**Kick-off memo: small six-axis industrial arm**

Our customer supplies machine builders, who fit arms like this inside their own assembly and test cells. They need a compact six-axis arm for small parts, at 400 a year. It is a mid-priced product: cost matters, but not ahead of accuracy.

**Performance**
- Payload 2 kg, its centre up to 50 mm in front of the tool face.
- 515 mm from the shoulder axis to the wrist centre.
- At least 240°/s on every joint, and 600°/s at the tool.
- Waist swing of at least 300°. A cell builder must be able to shorten it with a hard stop.
- Repeatability ±0.03 mm.
- Two shifts a day, indoors and dry, IP30.

**Size and mass**
- Not over 20 kg.
- The fixed base, with its sockets but without the plugs, fits 240 by 170 mm.

**Fits and connections**
- The customer's plates have M8 threads on a 125 mm square, and two 6 mm pins 80 mm apart, 66.5 mm ahead of its centre. A replacement arm must go on without re-aligning the plate.
- Tool face to ISO 9409-1-25-4-M4.
- The existing controller gives 200 V three-phase motor supply, 24 V and a serial encoder bus. Its cables end in a shell 20, insert 20-39 round plug and a 15-pole D-sub.
- Four air lines for 4 mm tube at 5 bar, and six signals, available just behind the wrist. No line may hang outside between the base and that point.

**Behaviour**
- If power fails, the arm holds its load where it is.
- It knows its position when power returns, without moving.

We machine and assemble in house. Our suppliers cover forging, plastic and rubber moulding, extrusion, sheet metal, every common casting process, welding, gears, printing and coatings.

---

**1. What each joint must hold**

The worst case is the arm stretched level. The payload then lies 515 + 57.5 + 50 = 622 mm from the shoulder axis. I estimate the moving links at 4.4 kg (upper arm), 1.7 kg (elbow), 1.6 kg (forearm) and 0.6 kg (wrist).

| Joint | Needed | Rated / peak |
|---|---|---|
| J1 waist | no weight; about 1.9 kg m² to swing | 40 / 82 N m |
| J2 shoulder | 9.81 × (4.4×0.12 + 1.7×0.28 + 1.6×0.41 + 0.6×0.53 + 2×0.62) ≈ 32 N m | 40 / 82 |
| J3 elbow | about 11 N m | 16 / 37 |
| J4 roll | 2.2 N m, wrist bent square | 11.1 / 29 |
| J5 bend | 2 × 9.81 × 0.1075 = 2.1 N m, plus the wrist | 5 / 11 |
| J6 tool | none with the load on its axis | 3.1 / 8.3 |

J2 keeps 82 − 32 = 50 N m for acceleration. J1 reaches full speed in about 4.7 × 1.9 / 82 = 0.11 s.

**2. Strain wave reducers on all six joints**

Planetary gears are cheaper, but backlash at the shoulder is multiplied by 0.6 m of arm. Strain wave units avoid that and are short. J1 and J2 take size 20; the flat size 17 unit of the elbow is rated at 16 N m, half of what J2 has to hold. The motors turn at up to 6000 rpm. At J1 and J2, 100:1 and a 40/30 belt give 6000 / 133 = 45 rpm, or 270°/s.

**3. Motors beside the joints, not on them**

A J2 motor in line with its reducer would reach 49 + 102 = 151 mm from the middle plane. Laid across the shoulder behind and below the axis and joined by a belt, it stays inside covers that end at 82 mm. The cables use the far end of the axis. J5 is the same: a 68 mm motor and a 22 mm reducer in line make 90 mm, and the forearm is 80 mm wide. J6 passes no cable, so its motor drives directly.

Five belts of 3 mm pitch do this. Each motor slides ±1.5 mm to tension its belt.

**4. A way through the waist for every line**

A motor under the J1 reducer would block the only inside route. I use a hollow unit and hang the 200 W motor 52 mm behind it, in a box on the base. An acetal tube of 17 mm bore protects the 13.1 mm loom from the spinning input. J4 is also hollow, with a 16 mm tube round 10.6 mm of loom.

Clips, and a tie in the wrist, hold the lines on both sides of each joint that they cross, and between them the lines lie loose. At J1, 480 mm of free length takes 170°, or 354° a metre. A three-turn coil where the neck meets the forearm takes most of the J4 roll.

**5. Forks at shoulder, elbow and wrist**

A one-sided joint has fewer pieces, but leaves all tilting to one reducer bearing. Each fork adds a ball bearing on a hollow journal opposite the drive, and the cables enter there. The wrist's reducer has no bearing of its own, so a second ball bearing sits in a sleeve round its cup. The J2 and J3 journals have 0.4 mm of play in their cheeks. The bearing centres them before they are tightened, so the two sides need not be bored in line.

**6. Links: cast boxes, milled cheeks**

Base, shoulder, arm hub, upper arm, elbow and forearm are A356 sand castings, each round one core. At 400 a year, die-casting tools for six cored boxes would not pay, and milling them from solid wastes most of the block. Walls are about 6 mm in the base, 5.5 mm in the forearm and 5 mm in the elbow. The cheeks and most small pieces are milled or turned from 6061.

In normal running stiffness rules, not strength. The neck is a 53/45 mm tube with a section modulus of 7020 mm³, so the elbow's peak of 37 N m gives 5 MPa; 6061-T6 endures about 95. At the upper arm's foot, the drive's peak of 82 N m over 58 mm between bolt rows puts 0.7 kN on each M6 screw; class 8.8 gives about 9 kN of preload.

**7. Stops for a runaway**

At 270°/s the payload alone brings ½ × 2 × (4.71 × 0.70)² = 11 J to the waist stop; with the arm it is about 21 J. J1, J2 and J3 therefore meet hardened pins through urethane. A motor that still pushes adds to this, and the buffers have yet to be worked out for it. J2 has a pad on the shoulder's front for the forward end and a buffer in the hub for the rear. J4 has a 7075 finger and J5 a screw in a groove; both stop metal on metal, so a full-speed hit on them has to be tested. J6 needs no stop. Two M5 threads in the front of the column take a cell builder's own waist stop.

**8. Holding and remembering**

J2, J3 and J5 have 24 V brakes. All motors have multi-turn absolute encoders, and four lithium cells in the rear box keep their counts. The cells are changed one at a time under a lid.

**9. Swapping an arm**

The foot has a round 6 mm hole for one of the plate's pins and a slot for the other. Two round holes would allow no more difference in distance than the pins' play in them, a few hundredths of a millimetre; the slot points at the hole and gives 0.5 mm either way. J2, J3 and J5 are zeroed with a pin through matching holes, the others with a jig.

**Making**
- Castings: sand cast, machined, painted with seats masked.
- Cheeks, J4 carrier and flange, wrist housing, outlet pieces: milled 6061.
- Neck, waist ring, hollow pulleys, input caps, journals: turned 6061.
- Input shafts and tool flange: turned C45. J1 stop dog: milled 42CrMo4.
- Motor plates, connector panel, bottom plate, guard: laser cut.
- Covers and lids: moulded ABS. One shape serves both sides at shoulder, elbow and wrist, so those tools make 800 a year.
- Buffers: milled urethane.
- Bought: motors, reducers, bearings, belts, most pulleys, seals, connectors, fittings.

**Assembly**
1. J1 reducer, motor and belt into the base; then waist ring and shoulder.
2. J2 motor, arm hub with its reducer, input cap, belt, far cheek.
3. Upper arm, drive cheek, J3 motor.
4. On the bench: clamp the loom in the open elbow, then thread it through J4, neck and forearm.
5. Hang the elbow in its fork; fit J3's input, belt and cable cheek.
6. Wrist, J5 drive with its shims, J6.
7. Lead the loom's tail down through the waist; clamp it at mid travel and plug it in.
8. Panel, cells, bottom plate; tension and zero; covers last.

Belts of J2, J3 and J5 are reached by taking off one cover.

**Check against the brief**
- Payload 2 kg: met on rated torque at every joint, with estimated link masses. The tilting loads on the reducer bearings of J1, J4 and J6 are to be confirmed with their supplier.
- 515 mm: met, 260 + 255.
- Speed: met by gearing; 270, 270, 288, 337, 360 and 720°/s, against 240 and, at the tool, 600.
- Waist swing: met, 340° against 300°. Shortening it: not shown. The builder's stop has its threads, but they lie under the stop dog's middle position, so it needs an arm round the column. That isn't in the model yet; it and its M5 screws must be worked out for the buffer's 5 kN, then tested.
- Repeatability, two-shift life: to be tested.
- IP30: not met as drawn. A 2.5 mm wire must not enter, but the shoulder guard's top edge leaves about 3 mm to the roof, and the zeroing jig's six holes (M5 and 3.2 mm) go right through the column's wall. The guard must come closer, and these holes and the jig's M3 ones in the elbow need plugs; then it is to be tested.
- Mass: met by estimate, 17 kg of 20.
- Base: met, about 205 by 150 mm in 240 by 170.
- Plate: met. Bolts and pins match, and if foot and plate each miss the 80 mm by 0.1 mm, the slot has 0.5 mm for the 0.2.
- Tool face, controller plugs, air and signals: met. Four M4 on 25 mm; 20-39 and 15-pole sockets; four 10 bar fittings for 4 mm tube and six pins, 98 mm behind the wrist centre.
- No line outside: met, all run inside from panel to outlet.
- Holding at power failure: not met, and on J2, J3 and J5 to be tested. J1, J4 and J6 have no brake: J1 may coast on, and with the load to one side only friction holds J4 and J6. Before release, J4 must take J5's 30 W motor with brake in place of its 50 W one, which leaves about 11.1 × 30/50 = 6.7 N m for the 2.2 needed; with its plugs that motor is 79 mm long and would stand 9 mm out of the elbow cap, so a longer cap that clears the folded arm, a bracket for the smaller frame and a way for the brake's wires through the loom have still to be worked out. J1 carries no weight, so its driver must short the motor's windings when power fails; that the controller can do this is to be checked, and J1's stop from full speed tested. J6 needs no brake for the brief's load, which lies on its axis. The model doesn't yet have J4's new motor: it still has the 50 W motor without a brake.
- Position kept: met while the cells last, 4 × 1200 mAh / 0.3 mA = 16,000 h without power.
- Cost: not costed; to be worked out at 400 a year before release.

**Trade-offs and open points**
- The J1 and J4 belts run round the loom, so changing one means unplugging lines.
- J2 uses its full range only on a pedestal; over a table the controller must end it sooner.
- Not accepted yet: the J2 stop pin bends to an estimated 590 MPa in a full-speed hit. Its maker must give the pin's limit, and the hit is to be tested.
- Also open: the roots of the covers' screw bosses are sharp and may crack if overtightened. They need a radius before the tools are cut.

design.py (build123d, millimetres) builds the pieces and their assembly, and ends with product, the parts list, where each made piece names the folder of its shop programs. Its other words: bodies: what moves as one, the first standing still; joins: how the copies of a body hold; joints: a tree, each at 0 in the pose drawn; couples: gears, screws, belts and cables; cables: drawn only; order: each copy with the way it comes from, and how far; show: about six seconds of the product at work; stands: false if it is held, hung or bolted down; mounted: what a wall, door or bench holds; yearly: how many are made in a year; spec: the ratings, loads, sizes and flows of such a product; drives: what moves each axis; tools: tool points with their payload; unit: two parts of one bought reducer or screw. Part 1 of 5:

FILE: design.py
"""Small six-axis industrial arm: 2 kg payload, 515 mm from the shoulder axis to the wrist centre."""

import functools
import math
from types import SimpleNamespace as Sizes

from build123d import *


# ---------------------------------------------------------------- axes and pose
J2_X, J2_Z = 80, 275  # shoulder axis, ahead of the waist axis and above the table
UPPER_ARM = 260  # J2 to J3
FOREARM = 255  # J3 to the wrist centre
LEAN = 34  # the upper arm leans back from upright
DROOP = 4  # the forearm points below level

# ---------------------------------------------------------------- shop practice
DRAFT = math.tan(math.radians(1.2))
STOCK = 2  # machining stock on castings
LEAD_IN = 0.5
EDGE_BREAK = 0.3  # machined outer edges are broken by this much; they are drawn square
DOWEL_PLAY = 0.5  # a dowel that only clocks a piece lies in a slot that is SLIP wider, with this much room at each end
SLIP = 0.03  # a pilot is this much under its bore
PLAY = 0.4  # and this much where another part centres the piece
FLOAT = 0.3  # end play of the bearing on the cable side, which takes up the tolerances across a fork
GLAND = 1.35, 0.8  # width and depth for an O-ring of 1 mm cord
PITCH = {2: 0.4, 2.5: 0.45, 3: 0.5, 4: 0.7, 5: 0.8, 6: 1, 8: 1.25}
CLEAR = {2: 2.4, 2.5: 2.9, 3: 3.4, 4: 4.5, 5: 5.5, 6: 6.6, 8: 9}
COUNTERBORE = {2.5: 5, 3: 6.5, 4: 8}
SLIDE = 1.5  # each motor slides this far either way to tension its belt

# ---------------------------------------------------------------- base
FOOT, FOOT_Y, FOOT_T, FOOT_R, FOOT_BOLTS, FOOT_SPOT = 150, 74, 16.5, 14, 125, 18
FOOT_BOLT = 30  # length of the M8 bolts
COLUMN_R, COLUMN_WALL, COLUMN_H, COLLAR_R, COLLAR_H = 66, 6, 149, 58, 159
DECK_Z, DECK_T, WELL_D = 139, 10, 102  # seat of the J1 reducer
BOX_X, BOX_Y, BOX_H, BOX_WALL, BOX_FLOOR = -115, 52, 110, 6, 8
CHANNEL_Y, CHANNEL_Z, CHANNEL_END = 33, 6, -48  # the way that is milled into the box's floor for the J1 motor
BOX_LID_H, BOX_LID_TOP = 21, 43
LEDGE_Z, LEDGE_T, LEDGE_Y, LEDGE_X = 78, 8, 34, (-103, -64)  # shelves for the J1 motor plate
POST_X, POST_Y, POST_H, J1_PLATE_Y = (-95, -69), 38.5, 40, 43
FLAT_Y, FLAT_Z, FLAT_HOLES_Z, FLAT_PITCH = 64.4, 115, 124, 14  # pad for the zeroing jig
STOP_HOLES_Y, STOP_HOLES_Z = 17, 143  # threads for a user's block, which meets the stop dog sooner
LUG_X, LUG_Y, LUG_Z, J1_PIN_X, J1_PIN_TOP = -64, 11, 169, -57.5, 175  # the lug behind the collar and its stop pin
# The J1 stop dog slides under the shoulder between two buffers. Its slot: from, to, half length, depth; the notch for its toe: half length, depth
DOG_SLOT, DOG_NOTCH, DOG_RIB = (41, 55, 30, 10), (22, 4.3), (3.5, 194)
DOG_Y, DOG_FINGER, DOG_PLAY = 10, (51, 58.6, 3.5, 6), 0.3  # half length; the finger: from, to, half width, drop
DATUM_X, DATUM_Z, DATUM_D = 50, 8, 12  # two pads on the side of the foot
FRONT_DATUM = 74.5, 20, 10.2  # a flat milled into its front edge: x, half width of the cut, radius of its ends
BOTTOM_D, BOTTOM_T, BOTTOM_Z, BOTTOM_PCD = 136, 2, 4, 126
PANEL_T, PLATE_T = 3, 4
FITTING_Y, FITTING_Z, FITTING_PITCH = -28, 21, 15.5
SOCKET_AT, SOCKET_D, SOCKET_HOLES, SOCKET_FLANGE, SOCKET_BACK = (24, 35), 31.75, 29.4, 36.5, 12  # y, z; MIL-DTL-26482 shell 20, insert 20-39
DSUB_AT, DSUB_HOLES, DSUB_BACK, DSUB_CUT = (0, 88), 33.3, (27.5, 10.7), (28.3, 11.6)  # IEC 60807-3 shell A, lying across: its rear shell and its cut-out
EARTH_AT = (-4, 16)
HOLDER_X, HOLDER_LIFT, HOLDER_HOLES, CELL_PITCH, CELL = -85, 25, 73, 16, (14.5, 25)
BOARD_X, BOARD_SIZE, BOARD_HOLES, BOARD_LIFT, BOARD_T = -84, (25, 66), (-3.5, 28.5), 8, 1.6
BOARD_PLUGS = (-6, -10), (6, 20)  # cells, encoders
RING_D, RING_Z, RING_FLOOR, RING_BORE, RING_SPIGOT, RING_PCD = 100, 151, 7, 62, 70, 84
RING_ZERO_Z = 164  # hole on the far side for the pin of the zeroing jig
J1_TUBE, J4_TUBE = (20, 17, 75, 36), (18.5, 16, 58, 34)  # guard tubes: outside, bore, length, collar

# ---------------------------------------------------------------- shoulder
SHOULDER_Z, SHOULDER_TOP, SHOULDER_REAR, SHOULDER_FRONT = 176, 266, -47, 61.5
SHOULDER_Y, CHEEK_IN, CHEEK_Y, POCKET_Y, SPLIT_Y = 55, 50, 66, 56, 49
SHOULDER_FLOOR, SADDLE_R, ROOF_END, ROOF_BEVEL, FRONT_INSIDE = 6.5, 55, 24, 6, 49
CORNER_X = -37, -34.5  # where the blocks for the lid's screws end, on the drive side and opposite
GEAR_RIM = 78, 2.5  # diameter and height of the rim that centres the J2 reducer
GUARD_T, GUARD_R, GUARD_LEAN, GUARD_Y, GUARD_FOOT, GUARD_TOP = 1.5, 49.2, 38, (-49.2, 48.4), 202, 261.5  # shuts the motor's room behind the hub
SADDLE_RELIEF = 65, 222, 12  # lets the hub and the arm's flange by through the whole stroke of the J2 stop
LOBES, LOBE_SLOPE, MOTOR_LOBE, AXIS_LOBE, WAIST = 90, 34, 44.5, 42.5, 35.5  # shoulder cover
SHOULDER_COVER_H, COVER_WALL, COVER_SEAT, LID_SEAT, WRIST_SEAT = 16, 2.5, 7, 4, 7.5
J2_MOTOR_SLOPE, J2_MOTOR_PAD, J2_SLOTS, J2_PLATE_T = 31, (66, 36), (28.5, 6), 5
PULLEY_HOLE, PLUG_D, PLUG_Z = 44, 11, 258.5
HARNESS_RUN, PIN_BOSS = (10, -24), 9  # where the loom comes out under the far cover, in the cover's own axes; radius of the boss for the J2 stop pin
BUMPER_X, BUMPER, BUMPER_Z, BUMPER_GRIP = 59, (9, 30, 24), 190, 3
SHOULDER_LID_H = 19.5

# ---------------------------------------------------------------- upper arm (x along it from J2, z to its back)
HUB_R, HUB_Y, HUB_TOP, HUB_PAD, HUB_WEB = 46, 48, 44, 36, 7
HUB_BLEND = 36, -56.2, -20  # the hollow between the barrel and its pad
HUB_WAY_D, HUB_WAY_Y = 32, 18
ARM_FLANGE_T, ARM_BOLTS_AT, ARM_NECK_Y, ARM_Y, ARM_TOP = 6.5, (42, 29), 36, 38, 174
ARM_WAY_D, ARM_WAY_Y, ARM_WINDOW = 34, 12, (104, 166, 22)
PLATE_Y, PLATE_START, PLATE_BEVEL = 56, 78, 15  # the two cheek plates of the elbow fork
PLATE_SCREWS = [(99.5, 19), (99.5, 28.5), (128, 29.5), (150, 28)]
PLATE_DOWEL = (139, 29.5)
LOOP_BAY = 171, 245, 27, 49.5  # hollow in the cable cheek for the loom's loop: from, to, half width, floor
LUG_WAY_AT, LUG_WAY_D, LUG_WAY_DEPTH = (197.5, -43.5), 32, 4.5  # lets the lug of the J4 flange by inside both cheeks when the elbow is folded
LOW_LOBE_X, LOW_LOBE, TOP_LOBE, ELBOW_COVER_H = 140, 41, 38.5, 24

# ---------------------------------------------------------------- elbow and forearm (x along the forearm from J3)
ELBOW_Y, ELBOW_TOP, ELBOW_LOW, ELBOW_FRONT, ELBOW_BACK = 36.5, 43.5, -65, 42, -5
ELBOW_CHAMFER, ELBOW_WALL, ELBOW_WEB = (8, 18), 4.7, 5
CAP_X, CAP_TOP, ELBOW_CAP_H, RIB_AT = -36, 5, 21, (30.5, -39)
CARRIER_T, J4_MOTOR_X, J4_MOTOR_TILT, J4_BELT_X = 6, 13, 7, 29.5  # motor and belt
TUNNEL_Y, TUNNEL_Z, TUNNEL_R, TUNNEL_END, HATCH_TOP = (-17, 26), (-60.8, 21), 8.2, -32, 0  # the way that is milled through the elbow for the J4 drive
J4_RELIEF = (52, 34), (36, 19)  # and round the reducer's spigot and pulley: diameter, end
BRACKET_W, BRACKET_T, BRACKET_LEG = 41, 5, 5.5
FLANGE_D, FLANGE_X, LUG, J4_STOP = 72, 75, (8, 42), (27, 8, 7, 37.5)
CARRIER_BEVEL, J4_STOP_NOSE = 3.5, 4
J4_STOP_FOOT, J4_STOP_PILOT = 20, (4, 3.8, 2)  # a pilot in the carrier keeps its foot clear of the motor bracket's sliding screws: hole, pilot, length
NECK_D, NECK_BORE, NECK_T, NECK_BOLTS, NECK_BLEND = 53, 45, (6, 7), 22.3, 4
NECK_PILOT, FLANGE_SPIGOT, NECK_SPIGOT = 35, 34.9, 50
COIL_R, COIL_PITCH, COIL_TURNS, COIL_END = 15.5, 11.2, 3, 141  # the loom's coil in the neck
WRIST_LOOP = 150, 244, 15  # the loop of the J6 lines under the far wrist cover: from, to, half height
FORE_X, FORE_Y, FORE_Z, FORE_BOLTS, FORE_WALL = 119, 40, 32, (32, 27), 5.5
THROAT_X, THROAT_Y, FORK_STEP, FORK_Y, FORK_R = 204, 24, 223, 32, 8.5
J5_MOTOR_Y, FORE_WINDOW = 37, (146, 200, 20)
OUTLET_X, OUTLET_Y, OUTLET_Z, OUTLET_TOP, OUTLET_WALL = (125, 157), 29.5, 31.5, 51, 5
OUTLET_WAY, OUTLET_PORTS, OUTLET_PORT_Z, OUTLET_SOCKET_Z = (130, 152, 22), 10, 36.5, 45
OUTLET_EDGES, OUTLET_GRIP, OUTLET_PLATE_GRIP = (8, 2), 7, 2
WRIST_COVER_H, WRIST_COVER_HUMP = 22.5, 26.5

# ---------------------------------------------------------------- wrist (origin at the wrist centre, the tool looks down)
WRIST_X, WRIST_Y, BARREL_Y, WRIST_TOP, WRIST_LOW, NOSE_Z = 22.5, 22.5, 29.5, 30, -25, -32.5
WRIST_CAP_H, WRIST_CAP_SEAT, J6_MOTOR_Z, J6_GEAR_Z = 17.5, 6, -17.5, -24.5
WRIST_HOLES, NOSE_HOLE = ((3.5, 26.5), (9.5, 26.5)), (-45, -29)  # for the zeroing jigs of J4 and J6: x, z on the side; degrees, z on the nose
# The wrist turns on a ball bearing at each side. That of the drive side sits in a sleeve round the flexspline: its size, where the sleeve seats in the cheek
# and where it ends, and the floor of the pocket for it in the wrist
J5_BEARING, SLEEVE_Y, SLEEVE_END, J5_FLOOR = (20, 27, 4), 34, 14.9, 14.5
TOOL_D, TOOL_T, TOOL_PCD, TOOL_RECESS = 31.5, 6.5, 25, (16, 4)  # ISO 9409-1-25-4-M4; 5 of its centring rim stand clear of the reducer's screw heads


def ring(count, pcd, start=0):
    return [(pcd / 2 * math.cos(math.radians(start + 360 * k / count)), pcd / 2 * math.sin(math.radians(start + 360 * k / count))) for k in range(count)]


def corners(x, y):
    return [(x, y), (-x, y), (-x, -y), (x, -y)]


def polar(r, degrees, x=0, y=0):
    return x + r * math.cos(math.radians(degrees)), y + r * math.sin(math.radians(degrees))


# ---------------------------------------------------------------- drive trains
# Strain wave reducers, each with the cup length and the rating of its kind. face: where it seats, from the middle of the arm; mouth: where its cup begins.
# J1 is a hollow unit ordered with a raised output, and J5 a stock component set. The others are units with a crossed roller output:
# J2 and J6 round a full-length cup, J3 and J4 round a flat one
GEAR = {
    1: Sizes(size=20, ratio=100, rated=40, peak=82, od=95, flange=8, pcd=84, count=12, body=74, depth=25.5, length=22, proud=4, tail=31.5, bore=21, shaft=26,
             out_d=62, out_m=5, out_holes=ring(8, 46), dowel=polar(23, 22.5), out_deep=8.5, in_d=34, in_holes=ring(6, 27.5), grams=(938, 276, 120)),
    2: Sizes(size=20, ratio=100, rated=40, peak=82, od=70, length=41, cup=50.8, pilot=52, spigot=2, mouth=3, race=10, teeth=8, m=3, holes=ring(12, 62, 15), deep=8,
             out_d=56, out_m=6, out_holes=ring(8, 34), out_deep=9, shaft=10, face=49, o_ring=54, grams=(520, 240, 90)),
    3: Sizes(size=17, ratio=100, rated=16, peak=37, od=60, length=27, cup=43.2, pilot=44, spigot=2, mouth=3, race=9, teeth=7, m=3, holes=ring(12, 54, 15), deep=7.5,
             out_d=48, out_m=5, out_holes=ring(8, 27), out_deep=7.5, shaft=10, face=49, o_ring=46, grams=(260, 150, 60)),
    4: Sizes(size=17, ratio=80, rated=15, peak=29, od=66, length=20, cup=43.2, pilot=48, spigot=12, mouth=0.5, race=8, teeth=6, m=3, holes=ring(8, 57, 22.5), deep=7.5,
             out_d=54, out_m=3, out_holes=ring(8, 42, 22.5), out_deep=6.5, shaft=25, bore=19.5, tail=28, tail_d=23, grams=(290, 115, 95)),
    5: Sizes(size=11, ratio=100, rated=5, peak=11, od=40, length=17.2, cup=27.9, way=29.5, mouth=-5, m=2.5, holes=ring(6, 35, 30), boss=(17.5, 2.35, 7),
             out_m=2, out_holes=ring(6, 12.5), hub=(12.5, 3.6), shaft=5, face=38, grams=(25, 10, 15)),
    6: Sizes(size=11, ratio=50, rated=3.5, peak=8.3, od=42, length=26.5, cup=27.9, mouth=0.2, race=6.5, teeth=4.5, m=2.5, holes=ring(4, 37.4, 27), nose=25.5,
             out_d=29, out_m=2.5, out_holes=[polar(11.5, a) for a in (120, 150, 210, 240, 300, 330)], out_deep=4.5, shaft=5, grams=(135, 36, 15)),
}
# The hollow input of J4 has a ball bearing and a lip seal at each end: bore, outside, width, and where each begins
J4_BEARINGS = {"rear": ((25, 37, 7), -7.3), "front": ((25, 32, 4), 11.3)}
J4_SEAL = 25, 32, 4
# Input caps: the wall they sit on, their flange and nose, the bearings (bore, outside, width) and where these begin, the seal between
# them (bore, outside, width) and its sleeve, the circlip's groove and band, the pulley's seat, its start and its width beside the belt.
# The belts pull with 99 N on J2 and 40 N on J5; at half speed the outer bearings last over 20,000 hours. The cap of J5 centres on the circular spline
# with a skirt, and its shaft ends in a bell, whose bearing runs on a pin of the ring that clamps the flexspline; a shim on that pin sets the shaft's end play
INPUT = {
    2: Sizes(wall=7, flange=3, nose=6.5, bearing=(10, 22, 6), start=4, seal=(12, 22, 4), sleeve=5, clip=(23, 2.2), lip=1, seat=12, pulley=14.5, rim=1, reach=12, m=4),
    5: Sizes(flange=2.5, skirt=(42.4, 2.5), bearing=(5, 13, 4), start=5.6, seal=(7, 13, 3), sleeve=4, bell=16, ring=2.5, lip=0.7, seat=5, pulley=14.2, rim=0.5),
}
INPUT[3] = INPUT[2]
J5_INPUT_SHIM = 5.3, 7  # its bore clears the radius at the pin's root
HUB = {2: INPUT[2], 3: INPUT[3], 6: Sizes(nose=0, start=-0.5, reach=5, m=2.5)}  # wave generators held by an end screw; that of J6 sits on the motor's shaft
OWN_SCREW = 6, 3.8  # counterbore and grip of the four screws that hold a reducer when its cap is off
# Hollow journals on the cable side: the bearing and where it begins, shoulder, the face that the flange sits on. The J5 cheeks are bored
# in line; on J2 and J3 the journal has play in its cheek, is centred by its own bearing, and is then tightened
JOURNAL = {
    2: Sizes(bearing=(40, 52, 7), start=40, shoulder=44, play=PLAY, seat=55, flange=(60, 3), bore=32, m=4, pcd=52, way=48),
    3: Sizes(bearing=(30, 42, 7), start=29, shoulder=34, play=PLAY, seat=48, flange=(50, 3), bore=24, m=3, pcd=42, way=38),
    5: Sizes(bearing=(17, 26, 5), start=24, shoulder=19.5, play=SLIP, seat=FORE_Y, flange=(30, 2), bore=14, m=2.5, pcd=25, way=23),
}
# End stops on the cable side: a pin of one link runs in an arc groove of the other. pin, and the ends where it meets: degrees about the axis, each in its own link.
# zero: radius and size of the holes through which a pin sets the joint's zero, and their degrees in the cheek and in the link that turns
TRACK = {
    2: Sizes(r=37, pin=137, ends=(62, 283), width=11, depth=15, zero=(34.5, 4, -90, 0)),
    3: Sizes(r=30.2, pin=-90, ends=(-166, 46), width=9, depth=8, zero=(30.2, 4, 120, 30)),
    5: Sizes(r=18, pin=180, ends=(149, 391), width=5.6, depth=4, zero=(18, 3, 0, 90)),
}
# J1 to J3 stop a hardened pin on a urethane buffer, which has room to bulge. Stretched, with 2 kg and at full speed, the arm brings 21, 15 and 3.7 J;
# the buffers take that in 9, 4 and 3.5 mm with 5, 7 and 2.1 kN, and the pins bend to 350, 590 and 220 MPa. Forward, J2 meets the pad on the shoulder first
STOP_PIN = {1: (8, 30), 2: (10, 32), 3: (8, 24)}
PIN_OVER, PIN_HOLE_UNDER = 0.01, 0.02  # m6 pins in holes that are reamed under size
BUFFER = {1: (20.2, 12, 9.5), 2: (10, 10.5, 14.5), 3: (12, 8, 7.5)}  # along the stroke, across, height; those of J1 are 0.2 longer than their room
BUFFER_R, BULGE = 2.5, 1.25
# AC servo motors. parts: lengths of stator, brake and encoder; socket: how far behind the flange (0: on the end), its turn there and which way its row runs; J6 has flying leads
MOTOR = {
    1: Sizes(watts=200, torque=0.64, frame=60, pilot=50, pcd=70, m=4, shaft=(14, 30), parts=(52, 0, 18), cap=46, socket=(32, 0, 1), grams=(480, 220, 0, 100)),
    2: Sizes(watts=200, torque=0.64, frame=60, pilot=50, pcd=70, m=4, shaft=(14, 30), parts=(52, 32, 18), cap=46, socket=(0, 90 - LOBE_SLOPE, -1), grams=(480, 240, 480, 100)),
    3: Sizes(watts=100, torque=0.32, frame=40, pilot=30, pcd=46, m=4, shaft=(8, 25), parts=(54, 28, 18), cap=32, socket=(0, -90, -1), grams=(300, 90, 210, 50)),
    4: Sizes(watts=50, torque=0.16, frame=40, pilot=30, pcd=46, m=4, shaft=(8, 25), parts=(44, 0, 18), cap=32, socket=(39.5, 90, 1), grams=(210, 60, 0, 50)),
    5: Sizes(watts=30, torque=0.095, frame=25, pilot=20, pcd=28, m=2.5, shaft=(5, 22), parts=(38, 16, 14), cap=24, socket=(0, 90, 1), grams=(110, 30, 70, 25)),
    6: Sizes(watts=30, torque=0.095, frame=25, pilot=20, pcd=28, m=2.5, shaft=(5, 12), parts=(44, 0, 14), cap=24, socket=None, grams=(120, 30, 0, 25)),
}
# Belts of 3 mm pitch, HTD profile: teeth on the reducer, on the motor and in the loop; width
BELT = {1: (40, 30, 70, 9), 2: (40, 30, 97, 9), 3: (30, 24, 105, 9), 4: (32, 24, 53, 6), 5: (20, 20, 68, 6)}
BELT_PITCH, BELT_BACK, BELT_LAND, GROOVE = 3, 0.8, 0.38, (2, 1.3)
BELT_TOOTH = [(0.35, 1.15), (0.65, 0.94), (0.85, 0.55), (0.95, 0)]
PULLEY_RIM, SHAFT_FLAT, CIRCLIP_GROOVE = 1.5, 0.5, 1.1
KEY = {8: (3, 16, 1.8), 12: (4, 10, 2.5), 14: (5, 16, 3)}  # DIN 6885 A, by shaft: width, length, depth in it; the 8 mm motor shafts come with a 3 mm key
J1_PULLEY, J4_PULLEY = (42, 2, 10.5), (30, 5, 9)  # flange or hub: diameter, length; length below or beyond it
# Keyed crimp plugs with a latch: width, height, length. Power: three phases and earth, 2 x 2 shrouded poles on 3 mm pitch, 600 V 5 A, AWG 20 to 24; it is 12
# across its latch and passes the J5 journal. The 24 V of a brake and each bus cable have a plug of their own
PLUG = {"Power": (6.9, 8.3, 14), "Brake": (4, 5.5, 11), "Signal": (7, 5.5, 11)}
PLUG_IN, PLUG_GAP, SOCKET_H, SOCKET_DEPTH, SOCKET_WALL, COUPLER_L = 8, 2, 10.3, 9, 1, 15
LATCH_W, LATCH_T, LATCH_AT, BARB = 3, 0.8, 4, 0.5
ROLES = {"in": "Signal", "power": "Power", "brake": "Brake", "out": "Signal"}
J6_LEADS, J6_TIE, J6_GLAND = (14.2, 1.6), 48, 52  # where the leads lie beside the motor; how far behind its flange they are tied, and enter it
AIR_TUBE, INNER_FITTING, INNER_ELBOW = 3, 13, (6, 10)  # the tubes in the arm; length of their fitting on the panel; offset and leg of that on the outlet plate
RUN = 0.45  # drawn gap between the fixed and the turning parts of a bought unit
MOTOR_FLANGE, MOTOR_SPIGOT = 6, 2.5


def pitch_radius(teeth):
    return teeth * BELT_PITCH / (2 * math.pi)


def centres(axis):
    """Distance between the pulleys that the belt's length gives."""
    r1, r2, span = pitch_radius(BELT[axis][0]), pitch_radius(BELT[axis][1]), 100
    for _ in range(8):
        a = math.asin((r1 - r2) / span)
        span = (BELT[axis][2] * BELT_PITCH - r1 * (math.pi + 2 * a) - r2 * (math.pi - 2 * a)) / (2 * math.cos(a))
    return span


J1_MOTOR_X = -centres(1)
J1_OUT_Z = DECK_Z + GEAR[1].length
J1_IN_Z = DECK_Z - GEAR[1].tail
J1_BELT_Z = J1_IN_Z - 5.5
J2_MOTOR_AT = polar(-centres(2), J2_MOTOR_SLOPE, J2_X, J2_Z)
LOBE_AT = polar(-LOBES, LOBE_SLOPE, J2_X, J2_Z)
J3_MOTOR_X = UPPER_ARM - centres(3)
J4_MOTOR_AT = polar(centres(4), J4_MOTOR_TILT - 90)  # y, z
J4_GEAR_X = ELBOW_FRONT + CARRIER_T
J4_OUT_X = J4_GEAR_X + GEAR[4].length
J5_MOTOR_X = FOREARM - centres(5)
OUT_Y = {axis: GEAR[axis].face - GEAR[axis].length for axis in (2, 3, 5)}  # output faces, on the drive side
TOOL_Z = J6_GEAR_Z - GEAR[6].length - TOOL_T


# ---------------------------------------------------------------- places: z of each looks the way that its name says
def near(y, x=0, z=0):
    return Location((x, -y, z), (90, 0, 0))


def far(y, x=0, z=0):
    return Location((x, y, z), (-90, 0, 0))


def ahead(x, y=0, z=0):
    return Location((x, y, z), (0, 90, 0))


def behind(x, y=0, z=0):
    return Location((x, y, z), (0, -90, 0))


def up(z, x=0, y=0):
    return Location((x, y, z))


def down(z, x=0, y=0):
    return Location((x, y, z), (180, 0, 0))


def on(place, points):
    return [place * Pos(x, y) for x, y in points]


def lift(places, height):
    return [place * Pos(0, 0, height) for place in places]


def both(points):
    return [(a, side * b) for a, b in points for side in (1, -1)]


def mirrored(half):
    """A whole outline from its lower half, given from left to right."""
    return half + [(x, -y, r) for x, y, r in half[::-1] if y]


def oblong(x0, x1, y0, y1, r):
    return [(x0 + r, y0 + r, r), (x1 - r, y0 + r, r), (x1 - r, y1 - r, r), (x0 + r, y1 - r, r)]


def centred(length, width, r):
    return oblong(-length / 2, length / 2, -width / 2, width / 2, r)


def sloped(points):
    """From the shoulder cover's own axes to those of the shoulder."""
    return [(*polar(y, LOBE_SLOPE + 90, *polar(x, LOBE_SLOPE, *LOBE_AT)), *rest) for x, y, *rest in points]


# Outlines are circles (x, y, r) joined by tangents; a negative r is hollow. Cover screws: x, y and the way that their notch opens
SHOULDER_COVER = mirrored([(0, 0, MOTOR_LOBE), (LOBES / 2, -WAIST - 60, -60), (LOBES, 0, AXIS_LOBE)])
SHOULDER_COVER_SCREWS = [(*polar(r - 3.7, a, x), a) for x, r, ways in ((0, MOTOR_LOBE, (90, 180, 270)), (LOBES, AXIS_LOBE, (-90, 0, 90))) for a in ways]
ELBOW_FLANK = [(LOW_LOBE_X, 0, LOW_LOBE), (152, 58.5, 100), (208, -155, -120), (UPPER_ARM, 0, TOP_LOBE)]
ELBOW_COVER = [*ELBOW_FLANK, *[(x, -y, r) for x, y, r in ELBOW_FLANK[2:0:-1]]]
ELBOW_COVER_SCREWS = [(*polar(r - 3.5, a, x), a) for x, r, ways in ((LOW_LOBE_X, LOW_LOBE, (96, 180, 264)), (UPPER_ARM, TOP_LOBE, (-94, 0, 94))) for a in ways]
FORE_FLANK = [(192, 26.5, 60), (235, -75.5, -50), (FOREARM + 1.5, 0, 25)]
WRIST_COVER = mirrored([(145, -6, 23.5), *FORE_FLANK])
WRIST_COVER_SCREWS = [(125, 0, 180), (176, -29, -90), (244.8, -22.3, -90), (278.9, 0, 0), (244.8, 22.3, 90), (176, 29, 90)]

# ---------------------------------------------------------------- screw patterns, each on the face that carries the threads
FOOT_HOLES = on(up(FOOT_T), corners(FOOT_BOLTS / 2, FOOT_BOLTS / 2))
LOCATING_HOLES = on(down(0), [(FOOT_BOLTS / 2 + 4, side * 40) for side in (1, -1)])
BOTTOM_HOLES = on(down(BOTTOM_Z), [polar(BOTTOM_PCD / 2, a) for a in (40, 115, 245, 320)])
J1_GEAR_HOLES = on(up(DECK_Z), ring(GEAR[1].count, GEAR[1].pcd))
POST_HOLES = on(up(LEDGE_Z), both([(x, POST_Y) for x in POST_X]))
PANEL_HOLES = [behind(BOX_X, y, z) for z, y in both([(9, 46.5), (72.5, 46.5)])]
FITTING_HOLES = [behind(BOX_X - PANEL_T, FITTING_Y, FITTING_Z + k * FITTING_PITCH) for k in range(4)]
SOCKET_SCREWS = on(ahead(BOX_X, *SOCKET_AT), corners(SOCKET_HOLES / 2, SOCKET_HOLES / 2))
DSUB = behind(BOX_X - PANEL_T, *DSUB_AT) * Rot(0, 0, 90)
DSUB_SCREWS = on(DSUB, [(DSUB_HOLES / 2, 0), (-DSUB_HOLES / 2, 0)])
HOLDER_POSTS = on(up(LEDGE_Z + PLATE_T, HOLDER_X), both([(0, HOLDER_HOLES / 2)]))
BOARD_POSTS = on(up(LEDGE_Z + PLATE_T, BOARD_X), both([BOARD_HOLES]))
RING_BOLTS = [polar(RING_PCD / 2, a) for a in (40, 155, 205, 320)]
RING_DOWEL = polar(RING_PCD / 2, 90)
CHEEK_SCREWS = [(-39, 251), (-39, 184), (52, 185), (54, 204)]
CHEEK_DOWELS = [(-39.5, 200), (54, 194.5)]
SHOULDER_LID_SCREWS = [(z, y, math.copysign(90, y)) for z, y in both([(192, 43), (243, 43)])]
BUMPER_HOLES = [ahead(BUMPER_X, side * 8, BUMPER_Z) for side in (1, -1)]
GUARD_HOLES = [ahead(BUMPER_X, side * 12, GUARD_FOOT + 5) for side in (1, -1)]
J1_PIN = up(LUG_Z, J1_PIN_X)
ARM_BOLTS = [ahead(HUB_TOP, y, z) for y, z in corners(*ARM_BOLTS_AT)]
ARM_DOWELS = [ahead(HUB_TOP, 0, side * ARM_BOLTS_AT[1]) for side in (1, -1)]
CARRIER_SCREWS = [ahead(ELBOW_FRONT, y, z) for z, y in both([(35, 28), RIB_AT[::-1]])]
CARRIER_DOWELS = [ahead(ELBOW_FRONT, side * RIB_AT[0], RIB_AT[1] + 8.5) for side in (1, -1)]
ELBOW_CAP_SCREWS = [(z, y, math.copysign(90, y)) for z, y in both([RIB_AT[::-1]])]
ELBOW_TOP_SCREWS = on(up(ELBOW_TOP), both([(8, 14), (33, 14)]))
BRACKET_SCREWS = [ahead(ELBOW_FRONT, J4_MOTOR_AT[0] + y, J4_MOTOR_AT[1] + z) for z, y in both([(z, (BRACKET_W - BRACKET_LEG) / 2) for z in (0, -8)])]
J4_STOP_SCREWS = [ahead(J4_GEAR_X, side * 7.2, -J4_STOP[3] - J4_STOP[2] / 2) for side in (1, -1)]
FORE_HOLES = [behind(FORE_X, y, z) for y, z in corners(*FORE_BOLTS)]
OUTLET_SCREWS = on(up(OUTLET_Z), both([(x, OUTLET_Y - 3.5) for x in (129.5, 142)]))
OUTLET_PLATE_SCREWS = [ahead(OUTLET_X[1] - OUTLET_WALL, side * (OUTLET_Y + OUTLET_WAY[2]) / 2, (OUTLET_Z + OUTLET_TOP) / 2) for side in (1, -1)]
OUTLET_FITTINGS = [ahead(OUTLET_X[1], (k - 1.5) * OUTLET_PORTS, OUTLET_PORT_Z) for k in range(4)]
WRIST_CAP_SCREWS = [(x, y, math.copysign(90, y)) for x, y in corners(17, 17.5)]
TOOL_DOWEL = polar(TOOL_PCD / 2, 45)
J5_NOTCH = polar(TRACK[5].r, TRACK[5].pin - 45)  # in the journal's flange
J5_CAP_NOTCHES = [polar(INPUT[5].skirt[0] / 2 + 0.5, math.degrees(math.atan2(z, x - FOREARM))) for x, z, _ in WRIST_COVER_SCREWS[2:5]]  # beside the cover's bosses
LUG_HOLE = behind(-LUG[1], 0, (FLANGE_X - J4_OUT_X) / 2 - 0.5)  # for the J4 zeroing jig; a screw keeps it clean
HARNESS_AT = sloped([HARNESS_RUN])[0]
FAR_COVER = far(JOURNAL[2].seat, *LOBE_AT) * Rot(0, 0, -LOBE_SLOPE)  # the floor under the far shoulder cover
CLIP_W, CLIP_T, CLIP_TAB = 9, 1.5, 7  # a lined P-clip: width, thickness, and from its eye to its screw


def p_clip(link, bore, under, post=0):
    """A clip whose eye lies along x over a place, on a post or on the face itself; its screw is toward +y."""
    return Sizes(link=link, bore=bore, post=post, at=under * Pos(0, bore / 2 + CLIP_TAB), eye=under * up(post + CLIP_T + bore / 2))


# Every line is clamped on both sides of each joint that it crosses; each eye is 0.2 to 0.6 under what it holds. The lines that end in a link leave the loom
# beyond its clip, and the bus and the earth that begin there have a small clip of their own
CLIPS = {
    "base": p_clip("base", 12.5, down(LEDGE_Z, 8, 36)),
    "shoulder": p_clip("shoulder", 12.5, FAR_COVER * Pos(32, -HARNESS_RUN[1]) * Rot(0, 0, 180), 6),
    "shoulder pair": p_clip("shoulder", 5, FAR_COVER * Pos(34, -13)),
    "upper arm": p_clip("upper arm", 11.5, far(PLATE_Y, 135, 12) * Rot(0, 0, 180), 6),
    "upper arm pair": p_clip("upper arm", 5, far(PLATE_Y, 169, 14.5) * Rot(0, 0, 180)),
    "elbow": p_clip("elbow", 11.5, ahead(TUNNEL_END, 20) * Rot(0, 0, 90), 25),
    "elbow pair": p_clip("elbow", 5, ahead(TUNNEL_END, 6) * Rot(0, 0, 90), 6),
    "forearm": p_clip("forearm", 10, far(-COIL_R - 5 - CLIP_T, COIL_END, -4.5) * Rot(0, 0, -90)),
    "forearm pair": p_clip("forearm", 6, far(FORE_Y, 209, -WRIST_LOOP[2]) * Rot(0, 0, 180)),
}
COUPLERS = {"Signal": ahead(BOX_X, -13, 42) * Rot(0, 0, -90), "Power": far(FORE_Y, 140, 13) * Rot(0, 0, 180)}  # their screws
# The earth screw of each link, turned to its first ring terminal
BONDS = {"base": up(CHANNEL_Z, -106, -18) * Rot(0, 0, 80), "shoulder": FAR_COVER * Pos(15, -31) * Rot(0, 0, 25),
         "upper arm": far(PLATE_Y, 163, -27) * Rot(0, 0, -90), "elbow": ahead(TUNNEL_END, -6.5, 16), "forearm": far(FORE_Y, 209, 18) * Rot(0, 0, 180)}
SECOND_TERMINAL = {"base": -30, "shoulder": 32, "upper arm": 40, "elbow": 95}


def clip_holes(link):
    return [clip.at for clip in CLIPS.values() if clip.link == link]


# ---------------------------------------------------------------- features
def outline(circles, inset=0, place=Location()):
    """The face inside circles joined by tangents, taken anticlockwise and shrunk by inset."""
    rounds = [(Vector(x, y), r - inset) for x, y, r in circles]
    if len(rounds) == 1:
        return Face(Wire([Edge.make_circle(rounds[0][1]).moved(place * Location(rounds[0][0]))]))
    pairs = list(zip(rounds, rounds[1:] + rounds[:1]))
    ways = [math.atan2((b - a).Y, (b - a).X) - math.acos((ra - rb) / (b - a).length) for (a, ra), (b, rb) in pairs]
    edges = []
    for k, ((a, ra), (b, rb)) in enumerate(pairs):
        sweep = (ways[k] - ways[k - 1]) % math.tau if ra > 0 else -((ways[k - 1] - ways[k]) % math.tau)
        rim = [Vector(math.cos(t), math.sin(t)) for t in (ways[k] - sweep, ways[k] - sweep / 2, ways[k])]
        edges += [Edge.make_three_point_arc(*[a + way * ra for way in rim]), Edge.make_line(a + rim[2] * ra, b + rim[2] * rb)]
    return Face(Wire(edges).moved(place))


def slab(circles, y0, y1, inset=0, mode=Mode.ADD):
    """A side view, extruded across the arm."""
    extrude(outline(circles, inset, near(-y0)), y1 - y0, (0, 1, 0), mode=mode)


def drafted(circles, parting, *ends, inset=0, mode=Mode.ADD):
    """A side view as the sand takes it: widest at the parting, drafted to each end."""
    levels = sorted([parting, *ends])
    loft([outline(circles, inset + abs(y - parting) * DRAFT, near(-y)) for y in levels], ruled=True, mode=mode)


def block(x0, x1, y0, y1, z0, z1, mode=Mode.SUBTRACT):
    with Locations(((x0 + x1) / 2, (y0 + y1) / 2, (z0 + z1) / 2)):
        Box(abs(x1 - x0), abs(y1 - y0), abs(z1 - z0), mode=mode)


def rod(places, d, length, mode=Mode.ADD):
    """A round boss that stands on each place."""
    with Locations(*places):
        Cylinder(d / 2, length, align=(Align.CENTER, Align.CENTER, Align.MIN), mode=mode)


def section(points, edge=0):
    """Half a section through a round piece, (radius, z) anticlockwise, its outer corners chamfered by edge."""
    out = []
    for before, here, after in zip(points[-1:] + points, points, points[1:] + points[:1]):
        a, b = Vector(here) - Vector(before), Vector(after) - Vector(here)
        size = min(edge, 0.4 * a.length, 0.4 * b.length)
        square = a.normalized().cross(b.normalized()).Z > 0.99
        out += [Vector(here) - a.normalized() * size, Vector(here) + b.normalized() * size] if size and square and here[0] else [Vector(here)]
    return Face(Wire.make_polygon([(p.X, 0, p.Y) for p in out]))


def cutter(places, steps):
    """Takes a round shape away at each place: (diameter, depth) from the mouth inward."""
    tool = Solid.revolve(section([(0, -steps[0][1]), *[(d / 2, -depth) for d, depth in steps], *([(0, -steps[-1][1])] if steps[-1][0] else [])]), 360, Axis.Z)
    with Locations(*places):
        add(tool, mode=Mode.SUBTRACT)


def drill(places, d, depth, point=False, above=0):
    cutter(places, [(d, -above), (d, depth), *([(0, depth + 0.18 * d)] if point else [])])


def tap(places, m, depth, through=False, above=0):
    """A thread at its major diameter; a blind one has its core drilled two pitches deeper."""
    core, end = round(m - PITCH[m], 2), depth + 2 * PITCH[m]
    cutter(places, [(m, -above), (m, depth), *([] if through else [(core, depth), (core, end), (0, end + 0.18 * core)])])


def bore(places, d, depth):
    """A seat with its lead-in."""
    cutter(places, [(d + 2 * LEAD_IN, 0), (d, LEAD_IN), (d, depth)])


def dowel_hole(places, d, depth, through=False):
    core = round(d - 0.2, 1)
    cutter(places, [(d, 0), (d, depth), *([] if through else [(core, depth), (core, depth + 1), (0, depth + 1 + 0.18 * core)])])


def facing(place, other):
    """The place, turned about its z until its x points at another."""
    x, y, _ = (place.inverse() * other).position
    return place * Rot(0, 0, math.degrees(math.atan2(y, x)))


def dowel_slot(place, d, depth):
    """Its x points at the dowel or pilot that centres the piece, so that their distance need not match."""
    extrude(outline([(side * DOWEL_PLAY, 0, (d + SLIP) / 2) for side in (-1, 1)], 0, place), -depth, mode=Mode.SUBTRACT)


def counterbore(places, m, grip, above):
    """Room for a screw whose thread begins at each place: grip under its head."""
    cutter(places, [(COUNTERBORE[m], -grip - above), (COUNTERBORE[m], -grip), (CLEAR[m], -grip), (CLEAR[m], 0)])


def slot(places, width, depth, angle=0):
    """A slot in which a motor slides."""
    for place in places:
        extrude(outline([(-SLIDE, 0, width / 2), (SLIDE, 0, width / 2)], 0, place * Rot(0, 0, angle)), -depth, mode=Mode.SUBTRACT)


def keyway(d, end):
    """A closed keyway on the +x side of a shaft, 1 short of its end."""
    wide, length, deep = KEY[d]
    half = (length - wide) / 2
    extrude(outline([(-half, 0, wide / 2), (half, 0, wide / 2)], 0, key_seat(d, end)), deep + 1, mode=Mode.SUBTRACT)


def key_seat(d, end):
    return ahead(d / 2 - KEY[d][2], 0, end - math.copysign(1 + KEY[d][1] / 2, end))


def stop_groove(place, axis):
    """The arc, and a bay for each buffer."""
    track = TRACK[axis]
    with BuildSketch() as plan:
        SlotArc(Edge.make_three_point_arc(*[polar(track.r, a) for a in (track.ends[0], sum(track.ends) / 2, track.ends[1])]), track.width)
        for seat in buffer_seats(axis):
            length, wide, _ = BUFFER[axis]
            add(outline(oblong(-length / 2 - track.width / 2, length / 2, -wide / 2 - BULGE, wide / 2 + BULGE, BUFFER_R), 0, seat))
    extrude(plan.sketch.face().moved(place * up(-track.depth)), track.depth, place.z_axis.direction, mode=Mode.SUBTRACT)


def stop_pin(axis):
    return polar(TRACK[axis].r, TRACK[axis].pin)


def buffer_seats(axis):
    """The middle of each buffer; its x is the way that the pin pushes."""
    track = TRACK[axis]
    return [Rot(0, 0, track.ends[side > 0] + side * math.degrees(math.asin((STOP_PIN[axis][0] + BUFFER[axis][0]) / 2 / track.r))) * Pos(track.r - 0.5, 0) * Rot(0, 0, side * 90)
            for side in {2: (1,), 3: (-1, 1), 5: ()}[axis]]


def zero_hole(place, axis, turning):
    r, _, *ways = TRACK[axis].zero
    return on(place, [polar(r, ways[turning])])


def flipped(places):
    return [place * Rot(180, 0, 0) for place in places]


def spots(screws):
    return [(x, y) for x, y, _ in screws]


def creases(part):
    """The edges above a moulding's rim where two faces meet at an angle."""
    normals = {}
    for face in part.faces():
        for edge in face.edges():
            normals.setdefault(edge, []).append(face.normal_at(edge @ 0.5))
    return [edge for edge, ways in normals.items() if edge.center().Z > 0.01 and ways[0].get_angle(ways[-1]) > 5]


def moulding(levels, wall, edge, screws, seat, m, trim=None, notch=True, foot=0, ceiling=None, ramped=False):
    """Outside and inside of a moulded cover. levels: (height, outline, inset) at the rim, the bevel and the face; ceiling: the face's outline
    for the inside, if it differs; ramped: the trim slopes across the bevel. Inside, the walls meet in a radius of half their thickness."""
    (_, rim, _), (knee, middle, lean), (top, face, bevel) = levels
    pockets = [[(x, y, m + 0.3), *([(*polar(14, way, x, y), m + 0.3)] if notch else [])] for x, y, way in screws]
    flare = 0.035 * (top + 1)
    with BuildPart() as outside:
        loft([outline(circles, inset, up(z)) for z, circles, inset in levels], ruled=True)
        fillet([e for e in outside.edges() if e.center().Z > knee - 0.01 and e.bounding_box().size.Z < 0.01], edge)
        if trim:
            add(trim(0), mode=Mode.SUBTRACT)
        for pocket in pockets:
            loft([outline(pocket, 0, up(seat)), outline(pocket, -flare, up(seat + top + 1))], ruled=True, mode=Mode.SUBTRACT)
        cutter(on(up(seat), spots(screws)), [(CLEAR[m] + 0.2, 0), (CLEAR[m], seat - foot)])
    with BuildPart() as inside:
        loft([outline(rim, wall, up(0)), outline(middle, lean + wall, up(knee - 0.35 * wall)), outline(ceiling or face, bevel + 0.45 * wall, up(top - wall))], ruled=True)
        if ramped:
            fillet(creases(inside.part), wall / 2)
        if trim:
            add(trim(wall), mode=Mode.SUBTRACT)
        fillet(creases(inside.part), wall / 2)
        for pocket in pockets:
            loft([outline(pocket, -1.3, up(foot)), outline(pocket, -1.3 - flare, up(foot + top + 1))], ruled=True, mode=Mode.SUBTRACT)
    return outside.part, inside.part


def cover(form):
    with BuildPart() as shell:
        add(form[0])
        add(form[1], mode=Mode.SUBTRACT)
    return shell.part


# ---------------------------------------------------------------- base
@functools.cache
def base_blank():
    """The casting's outside, parted on the middle plane."""
    half, side = FOOT / 2 - FOOT_R, FOOT_Y - FOOT_R
    with BuildPart() as blank:
        drafted(oblong(-FOOT, FOOT, -STOCK - 1.6, FOOT_T + 1.9, 3), 0, -FOOT_Y, FOOT_Y)
        plan = [(-half, -side, FOOT_R), (half, -side, FOOT_R), (half + 1.3, 0, FOOT_R), (half, side, FOOT_R), (-half, side, FOOT_R), (-half - 1.3, 0, FOOT_R)]
        extrude(outline(plan, 0, up(-10)), 40, mode=Mode.INTERSECT)
        with BuildSketch(Plane.XZ) as column:
            Polygon((0, 5), (COLUMN_R + 7, 5), (COLUMN_R + 7, FOOT_T - 1.5), (COLUMN_R, FOOT_T + 1.5), (COLUMN_R, COLUMN_H - 1), (COLLAR_R, COLUMN_H + 1),
                    (COLLAR_R - 1, COLLAR_H), (0, COLLAR_H + 9), align=None)
            for x, z, r in ((COLUMN_R, FOOT_T + 1.5, 5), (COLUMN_R, COLUMN_H - 1, 4), (COLLAR_R, COLUMN_H + 1, 2), (COLLAR_R - 1, COLLAR_H, 4)):
                fillet(column.vertices().sort_by_distance((x, z))[0], r)
        revolve(axis=Axis.Z)
        drafted(oblong(BOX_X - STOCK - 1.1, -30, -STOCK - 1.1, BOX_H + STOCK + 1.1, 2), 0, -BOX_Y, BOX_Y)
        drafted(oblong(LUG_X, -47, COLUMN_H - 6, LUG_Z + STOCK + 0.3, 1.5), 0, -LUG_Y - STOCK, LUG_Y + STOCK)
        for x in (DATUM_X, -DATUM_X):
            loft([outline([(x, DATUM_Z, DATUM_D / 2)], rise / 2, near(FOOT_Y + rise)) for rise in (-0.5, 1)])
    return blank.part


@functools.cache
def base_room():
    inner = BOX_Y - BOX_WALL
    with BuildPart() as room:
        block(BOX_X - 8, -20, -inner, inner, BOX_FLOOR, BOX_H + 8, Mode.ADD)
        fillet(room.edges().filter_by(Axis.X).group_by(Axis.Z)[0], 3)
        rod([up(BOX_H)], 2 * COLUMN_R, 10, Mode.SUBTRACT)
        for side in (1, -1):
            block(*LEDGE_X, side * LEDGE_Y, side * BOX_Y, LEDGE_Z - LEDGE_T, LEDGE_Z + STOCK)
        rod(lift(PANEL_HOLES, -14), 9, 30, Mode.SUBTRACT)
        inside, deck, well = COLUMN_R - COLUMN_WALL, GEAR[1].body / 2 - STOCK, WELL_D / 2 - STOCK
        with BuildSketch(Plane.XZ) as column:
            Polygon((0, -8), (inside, -8), (inside, DECK_Z - DECK_T), (deck, DECK_Z - DECK_T), (deck, DECK_Z + STOCK), (well, DECK_Z + STOCK),
                    (well, COLLAR_H + 22), (0, COLLAR_H + 22), align=None)
            fillet(column.vertices().sort_by_distance((inside, DECK_Z - DECK_T))[0], 5)
        revolve(axis=Axis.Z)
    return room.part


def make_base():
    with BuildPart() as base:
        block(BOX_X - 10, 0, -BOX_Y - 1, BOX_Y + 1, BOX_H, BOX_H + 10, Mode.ADD)  # seat of the box lid
        rod([up(BOX_H)], 2 * COLUMN_R, 10, Mode.SUBTRACT)
        lid_seat = base.part
        add(base_blank(), mode=Mode.REPLACE)
        add([base_room(), lid_seat], mode=Mode.SUBTRACT)
        block(-200, 200, -100, 100, -10, 0)
        block(-40, 200, -100, 100, COLLAR_H, 200)
        block(-200, 200, -100, 100, LUG_Z, 200)
        block(-200, BOX_X, -100, 100, 0, 200)
        for side in (1, -1):
            block(*LEDGE_X, side * LEDGE_Y, side * (BOX_Y - BOX_WALL), LEDGE_Z, LEDGE_Z + STOCK)
            block(-30, 30, side * FLAT_Y, side * (COLUMN_R + 1), FLAT_Z, COLUMN_H + 1)
            block(-200, 0, side * LUG_Y, side * 100, COLLAR_H, 200)
        extrude(outline(oblong(CHANNEL_Z, CHANNEL_Z + 20, -CHANNEL_Y, CHANNEL_Y, 8.2), 0, behind(CHANNEL_END)), CHANNEL_END - BOX_X, mode=Mode.SUBTRACT)
        x, half, r = FRONT_DATUM
        extrude(outline(oblong(x, x + 3 * r, -half, half, r)), FOOT_T + STOCK, mode=Mode.SUBTRACT)
        drill([up(LUG_Z)], WELL_D, LUG_Z - DECK_Z)
        dowel_hole([J1_PIN], STOP_PIN[1][0] - PIN_HOLE_UNDER, STOP_PIN[1][1] - J1_PIN_TOP + LUG_Z)
        bore([up(DECK_Z)], GEAR[1].body, DECK_T)
        drill([down(0)], BOTTOM_D + 1, BOTTOM_Z)
        cutter(FOOT_HOLES, [(FOOT_SPOT, -3), (FOOT_SPOT, 0), (CLEAR[8], 0), (CLEAR[8], FOOT_T)])
        dowel_hole(LOCATING_HOLES[:1], 6, 8)
        dowel_slot(facing(*LOCATING_HOLES[::-1]), 6, 8)
        tap(BOTTOM_HOLES, 3, 7.5)
        tap(J1_GEAR_HOLES, 3, DECK_T, through=True)
        tap(POST_HOLES, 4, LEDGE_T, through=True)
        tap(PANEL_HOLES, 3, 7.5)
        tap([BONDS["base"]], 4, CHANNEL_Z, through=True)
        for face in (near, far):
            tap([face(FLAT_Y, side * FLAT_PITCH, FLAT_HOLES_Z) for side in (1, -1)], 5, 9, through=True)
            drill([face(FLAT_Y, 0, FLAT_HOLES_Z)], 3.2, 7)
        tap([ahead(COLUMN_R - 2, side * STOP_HOLES_Y, STOP_HOLES_Z) for side in (1, -1)], 5, 9, above=3)
    return base.part


@functools.cache
def box_lid_form():
    def column(wall):
        return Solid.make_cone(COLUMN_R + 0.4 + wall, COLUMN_R + 1 + wall, BOX_LID_H + 2, Plane.XY.offset(-1))

    def trim(wall):
        return column(wall).fuse(Solid.make_box(30, 120, BOX_LID_H + 8, Plane((-45 - wall, -60, -4)).rotated((0, -1.5, 0))))

    rim = oblong(BOX_X - PANEL_T, -20, -BOX_Y, BOX_Y, 5)
    face = oblong(BOX_X + 4, -27, -BOX_LID_TOP - 2, BOX_LID_TOP + 2, 5)
    foot = LEDGE_Z + PLATE_T + 0.8 + POST_H - BOX_H
    screws = [(x, y, 0) for x, y in both([(x, POST_Y) for x in POST_X])]
    return moulding([(0, rim, 0), (11, rim, 0.5), (BOX_LID_H, face, 0)], COVER_WALL, 4, screws, foot + LID_SEAT, 4, trim, notch=False, foot=foot)


def make_box_lid():
    return cover(box_lid_form())


def make_bottom_plate():
    with BuildPart() as plate:
        rod([up(0)], BOTTOM_D, BOTTOM_T)
        drill([up(BOTTOM_T, p.position.X, p.position.Y) for p in BOTTOM_HOLES], CLEAR[3], BOTTOM_T)
    return plate.part

PANEL = behind(BOX_X)  # the panel's own x runs up the robot


def make_connector_panel():
    def local(places):
        return [up(PANEL_T, p.position.Z, p.position.Y) for p in places]

    with BuildPart() as panel:
        extrude(outline(oblong(0.5, BOX_H - 0.2, -BOX_Y, BOX_Y, 2)), PANEL_T)
        drill(local(PANEL_HOLES), CLEAR[3], PANEL_T)
        drill(local(FITTING_HOLES), CLEAR[5], PANEL_T)
        drill([up(PANEL_T, *SOCKET_AT[::-1])], SOCKET_D + 0.75, PANEL_T)
        drill([up(PANEL_T, *EARTH_AT[::-1])], CLEAR[4], PANEL_T)
        extrude(outline(centred(*DSUB_CUT[::-1], 2), 0, up(0, *DSUB_AT[::-1])), PANEL_T, mode=Mode.SUBTRACT)
        tap(local([*SOCKET_SCREWS, *DSUB_SCREWS, COUPLERS["Signal"]]), 3, PANEL_T, through=True)
    return panel.part


def make_j1_motor_plate():
    """It is open round the loom, and reaches past it with an arm for the clip."""
    motor, rear, front, (x, y, _) = MOTOR[1], POST_X[0] - 4, J1_MOTOR_X + 28, CLIPS["base"].at.position
    notch = [(rear + 1, -14, -4), (rear, -24, 3)]  # for the signal cables
    side = [*notch, (rear, 3 - J1_PLATE_Y, 3), (POST_X[1] + 4, 3 - J1_PLATE_Y, 3), (POST_X[1] + 11, -35, -3), (front, -28, 3)]
    arm = [(front + 12, y - 17, -9), (x, y, 7)]
    with BuildPart() as plate:
        extrude(outline([*side, *arm, *mirrored(side)[len(side):]]), PLATE_T)
        drill([up(PLATE_T, J1_MOTOR_X)], motor.pilot + 0.3, PLATE_T)
        slot(lift(POST_HOLES, PLATE_T - LEDGE_Z), CLEAR[4], PLATE_T)
        tap([*on(up(PLATE_T, J1_MOTOR_X), ring(4, motor.pcd, 45)), up(PLATE_T, x, y)], motor.m, PLATE_T, through=True)
        tap(lift(BOARD_POSTS + HOLDER_POSTS, -LEDGE_Z), 3, PLATE_T, through=True)
    return plate.part


def make_battery_board():
    with BuildPart() as board:
        Box(*BOARD_SIZE, BOARD_T, align=(Align.CENTER, Align.CENTER, Align.MIN))
        drill(on(up(BOARD_T), both([BOARD_HOLES])), 3.2, BOARD_T)
    return board.part


def grooves(teeth, z0, z1):
    """Tooth gaps of an HTD 3M pulley, the first on x."""
    width, depth = GROOVE
    root = pitch_radius(teeth) - BELT_LAND - depth + width / 2
    gaps = [outline([(root, 0, width / 2), (root + 1.2, 0, width / 2)], 0, up(z0) * Rot(0, 0, 360 * k / teeth)) for k in range(teeth)]
    extrude(gaps, z1 - z0, mode=Mode.SUBTRACT)


def j1_pulley_section():
    """From the face that bears on the reducer's input."""
    (flange, pilot, length), tips, eye, seat = J1_PULLEY, pitch_radius(BELT[1][0]) - BELT_LAND, GEAR[1].bore / 2 + 0.25, GEAR[1].in_d / 2 + SLIP / 2
    return section([(eye, -length), (tips, -length), (tips, -0.5), (flange / 2, -0.5), (flange / 2, pilot), (seat, pilot), (seat, 0), (eye, 0)], 0.3)


def make_j1_pulley():
    with BuildPart() as pulley:
        revolve(j1_pulley_section(), Axis.Z)
        grooves(BELT[1][0], -J1_PULLEY[2], -0.5)
        drill(on(up(0), GEAR[1].in_holes), CLEAR[3], J1_PULLEY[2])
    return pulley.part


def tube_section(sizes):
    """From under the collar; both mouths are flared for the harness."""
    outside, inside, length, collar = (v / 2 if k != 2 else v for k, v in enumerate(sizes))
    return section([(inside + 0.5, -length), (outside, -length), (outside, 0), (collar, 0), (collar, 2), (inside + 1, 2), (inside, 1), (inside, 0.5 - length)], 0.3)


def tube_screws(sizes):
    return ring(2, sizes[3] - 7)


def guard_tube(sizes):
    with BuildPart() as tube:
        revolve(tube_section(sizes), Axis.Z)
        drill(on(up(2), tube_screws(sizes)), CLEAR[3], 2)
    return tube.part


def make_j1_guard_tube():
    return guard_tube(J1_TUBE)


def waist_ring_section():
    """From the face that bears on the reducer's output."""
    gear, low, top = GEAR[1], RING_Z - J1_OUT_Z, SHOULDER_Z - J1_OUT_Z
    skirt, seat, relief, eye, spigot = gear.body / 2 + 1, gear.out_d / 2 + SLIP / 2, J1_TUBE[3] / 2 - 1, J1_TUBE[0] / 2 + 0.05, (RING_SPIGOT - SLIP) / 2
    return section([(skirt, low), (RING_D / 2, low), (RING_D / 2, top), (spigot, top), (spigot, top + 2.5), (RING_BORE / 2, top + 2.5), (RING_BORE / 2, RING_FLOOR),
                    (eye, RING_FLOOR), (eye, 2), (relief, 2), (relief, 0), (seat, 0), (seat, 0.5 - gear.proud), (skirt, 0.5 - gear.proud)], 0.4)


RING_SLOT = facing(up(RING_FLOOR, *GEAR[1].dowel), up(RING_FLOOR))


def make_waist_ring():
    top = up(SHOULDER_Z - J1_OUT_Z)
    with BuildPart() as part:
        revolve(waist_ring_section(), Axis.Z)
        drill(on(up(RING_FLOOR), GEAR[1].out_holes), CLEAR[GEAR[1].out_m], RING_FLOOR)
        dowel_slot(RING_SLOT, 4, RING_FLOOR)
        tap(on(up(RING_FLOOR), tube_screws(J1_TUBE)), 3, RING_FLOOR - 2, through=True)
        tap(on(top, RING_BOLTS), 6, 11.5)
        dowel_hole(on(top, [RING_DOWEL]), 4, 6)
        dowel_hole([far(RING_D / 2, 0, RING_ZERO_Z - J1_OUT_Z)], 4, 6)
    return part.part


# ---------------------------------------------------------------- shoulder
def shoulder_side(stock):
    """Side view of the body where it is widest, with stock on the rear and the underside."""
    rear, low = SHOULDER_REAR - stock, SHOULDER_Z - stock
    return [(rear + 5, low + 5, 5), (SHOULDER_FRONT - 5, low + 5, 5), (SHOULDER_FRONT - 6, 246, 6), (32, SHOULDER_TOP - 6, 6), (-14, SHOULDER_TOP - 60, 60),
            (rear + 5, 254 - stock / 2, 5)]


def cheek_pocket(y, inset=0):
    """The hollow under a shoulder cover, which leaves a rim with a boss at each screw."""
    with BuildSketch() as pocket:
        add(outline(sloped(SHOULDER_COVER), 4.5))
        with Locations(*spots(sloped(SHOULDER_COVER_SCREWS))):
            Circle(3.6, mode=Mode.SUBTRACT)
        offset(amount=-4.2)
        offset(amount=4.2 - inset)
    return pocket.sketch.face().moved(near(-y))


@functools.cache
def shoulder_blank():
    """The casting's outside, parted on the inner face of the drive cheek."""
    with BuildPart() as blank:
        drafted(shoulder_side(STOCK + 2.2), -CHEEK_IN, -SHOULDER_Y, SPLIT_Y + STOCK)
        drafted(sloped(SHOULDER_COVER), -CHEEK_IN, -CHEEK_Y - STOCK, inset=-0.8)
        drafted([(J2_X, J2_Z, GEAR_RIM[0] / 2)], -CHEEK_IN, STOCK + GEAR_RIM[1] - GEAR[2].face)
        loft([outline(sloped(SHOULDER_COVER), inset, near(y)) for y, inset in ((POCKET_Y + STOCK, 11), (CHEEK_Y + STOCK, 10))], ruled=True, mode=Mode.SUBTRACT)
    return blank.part
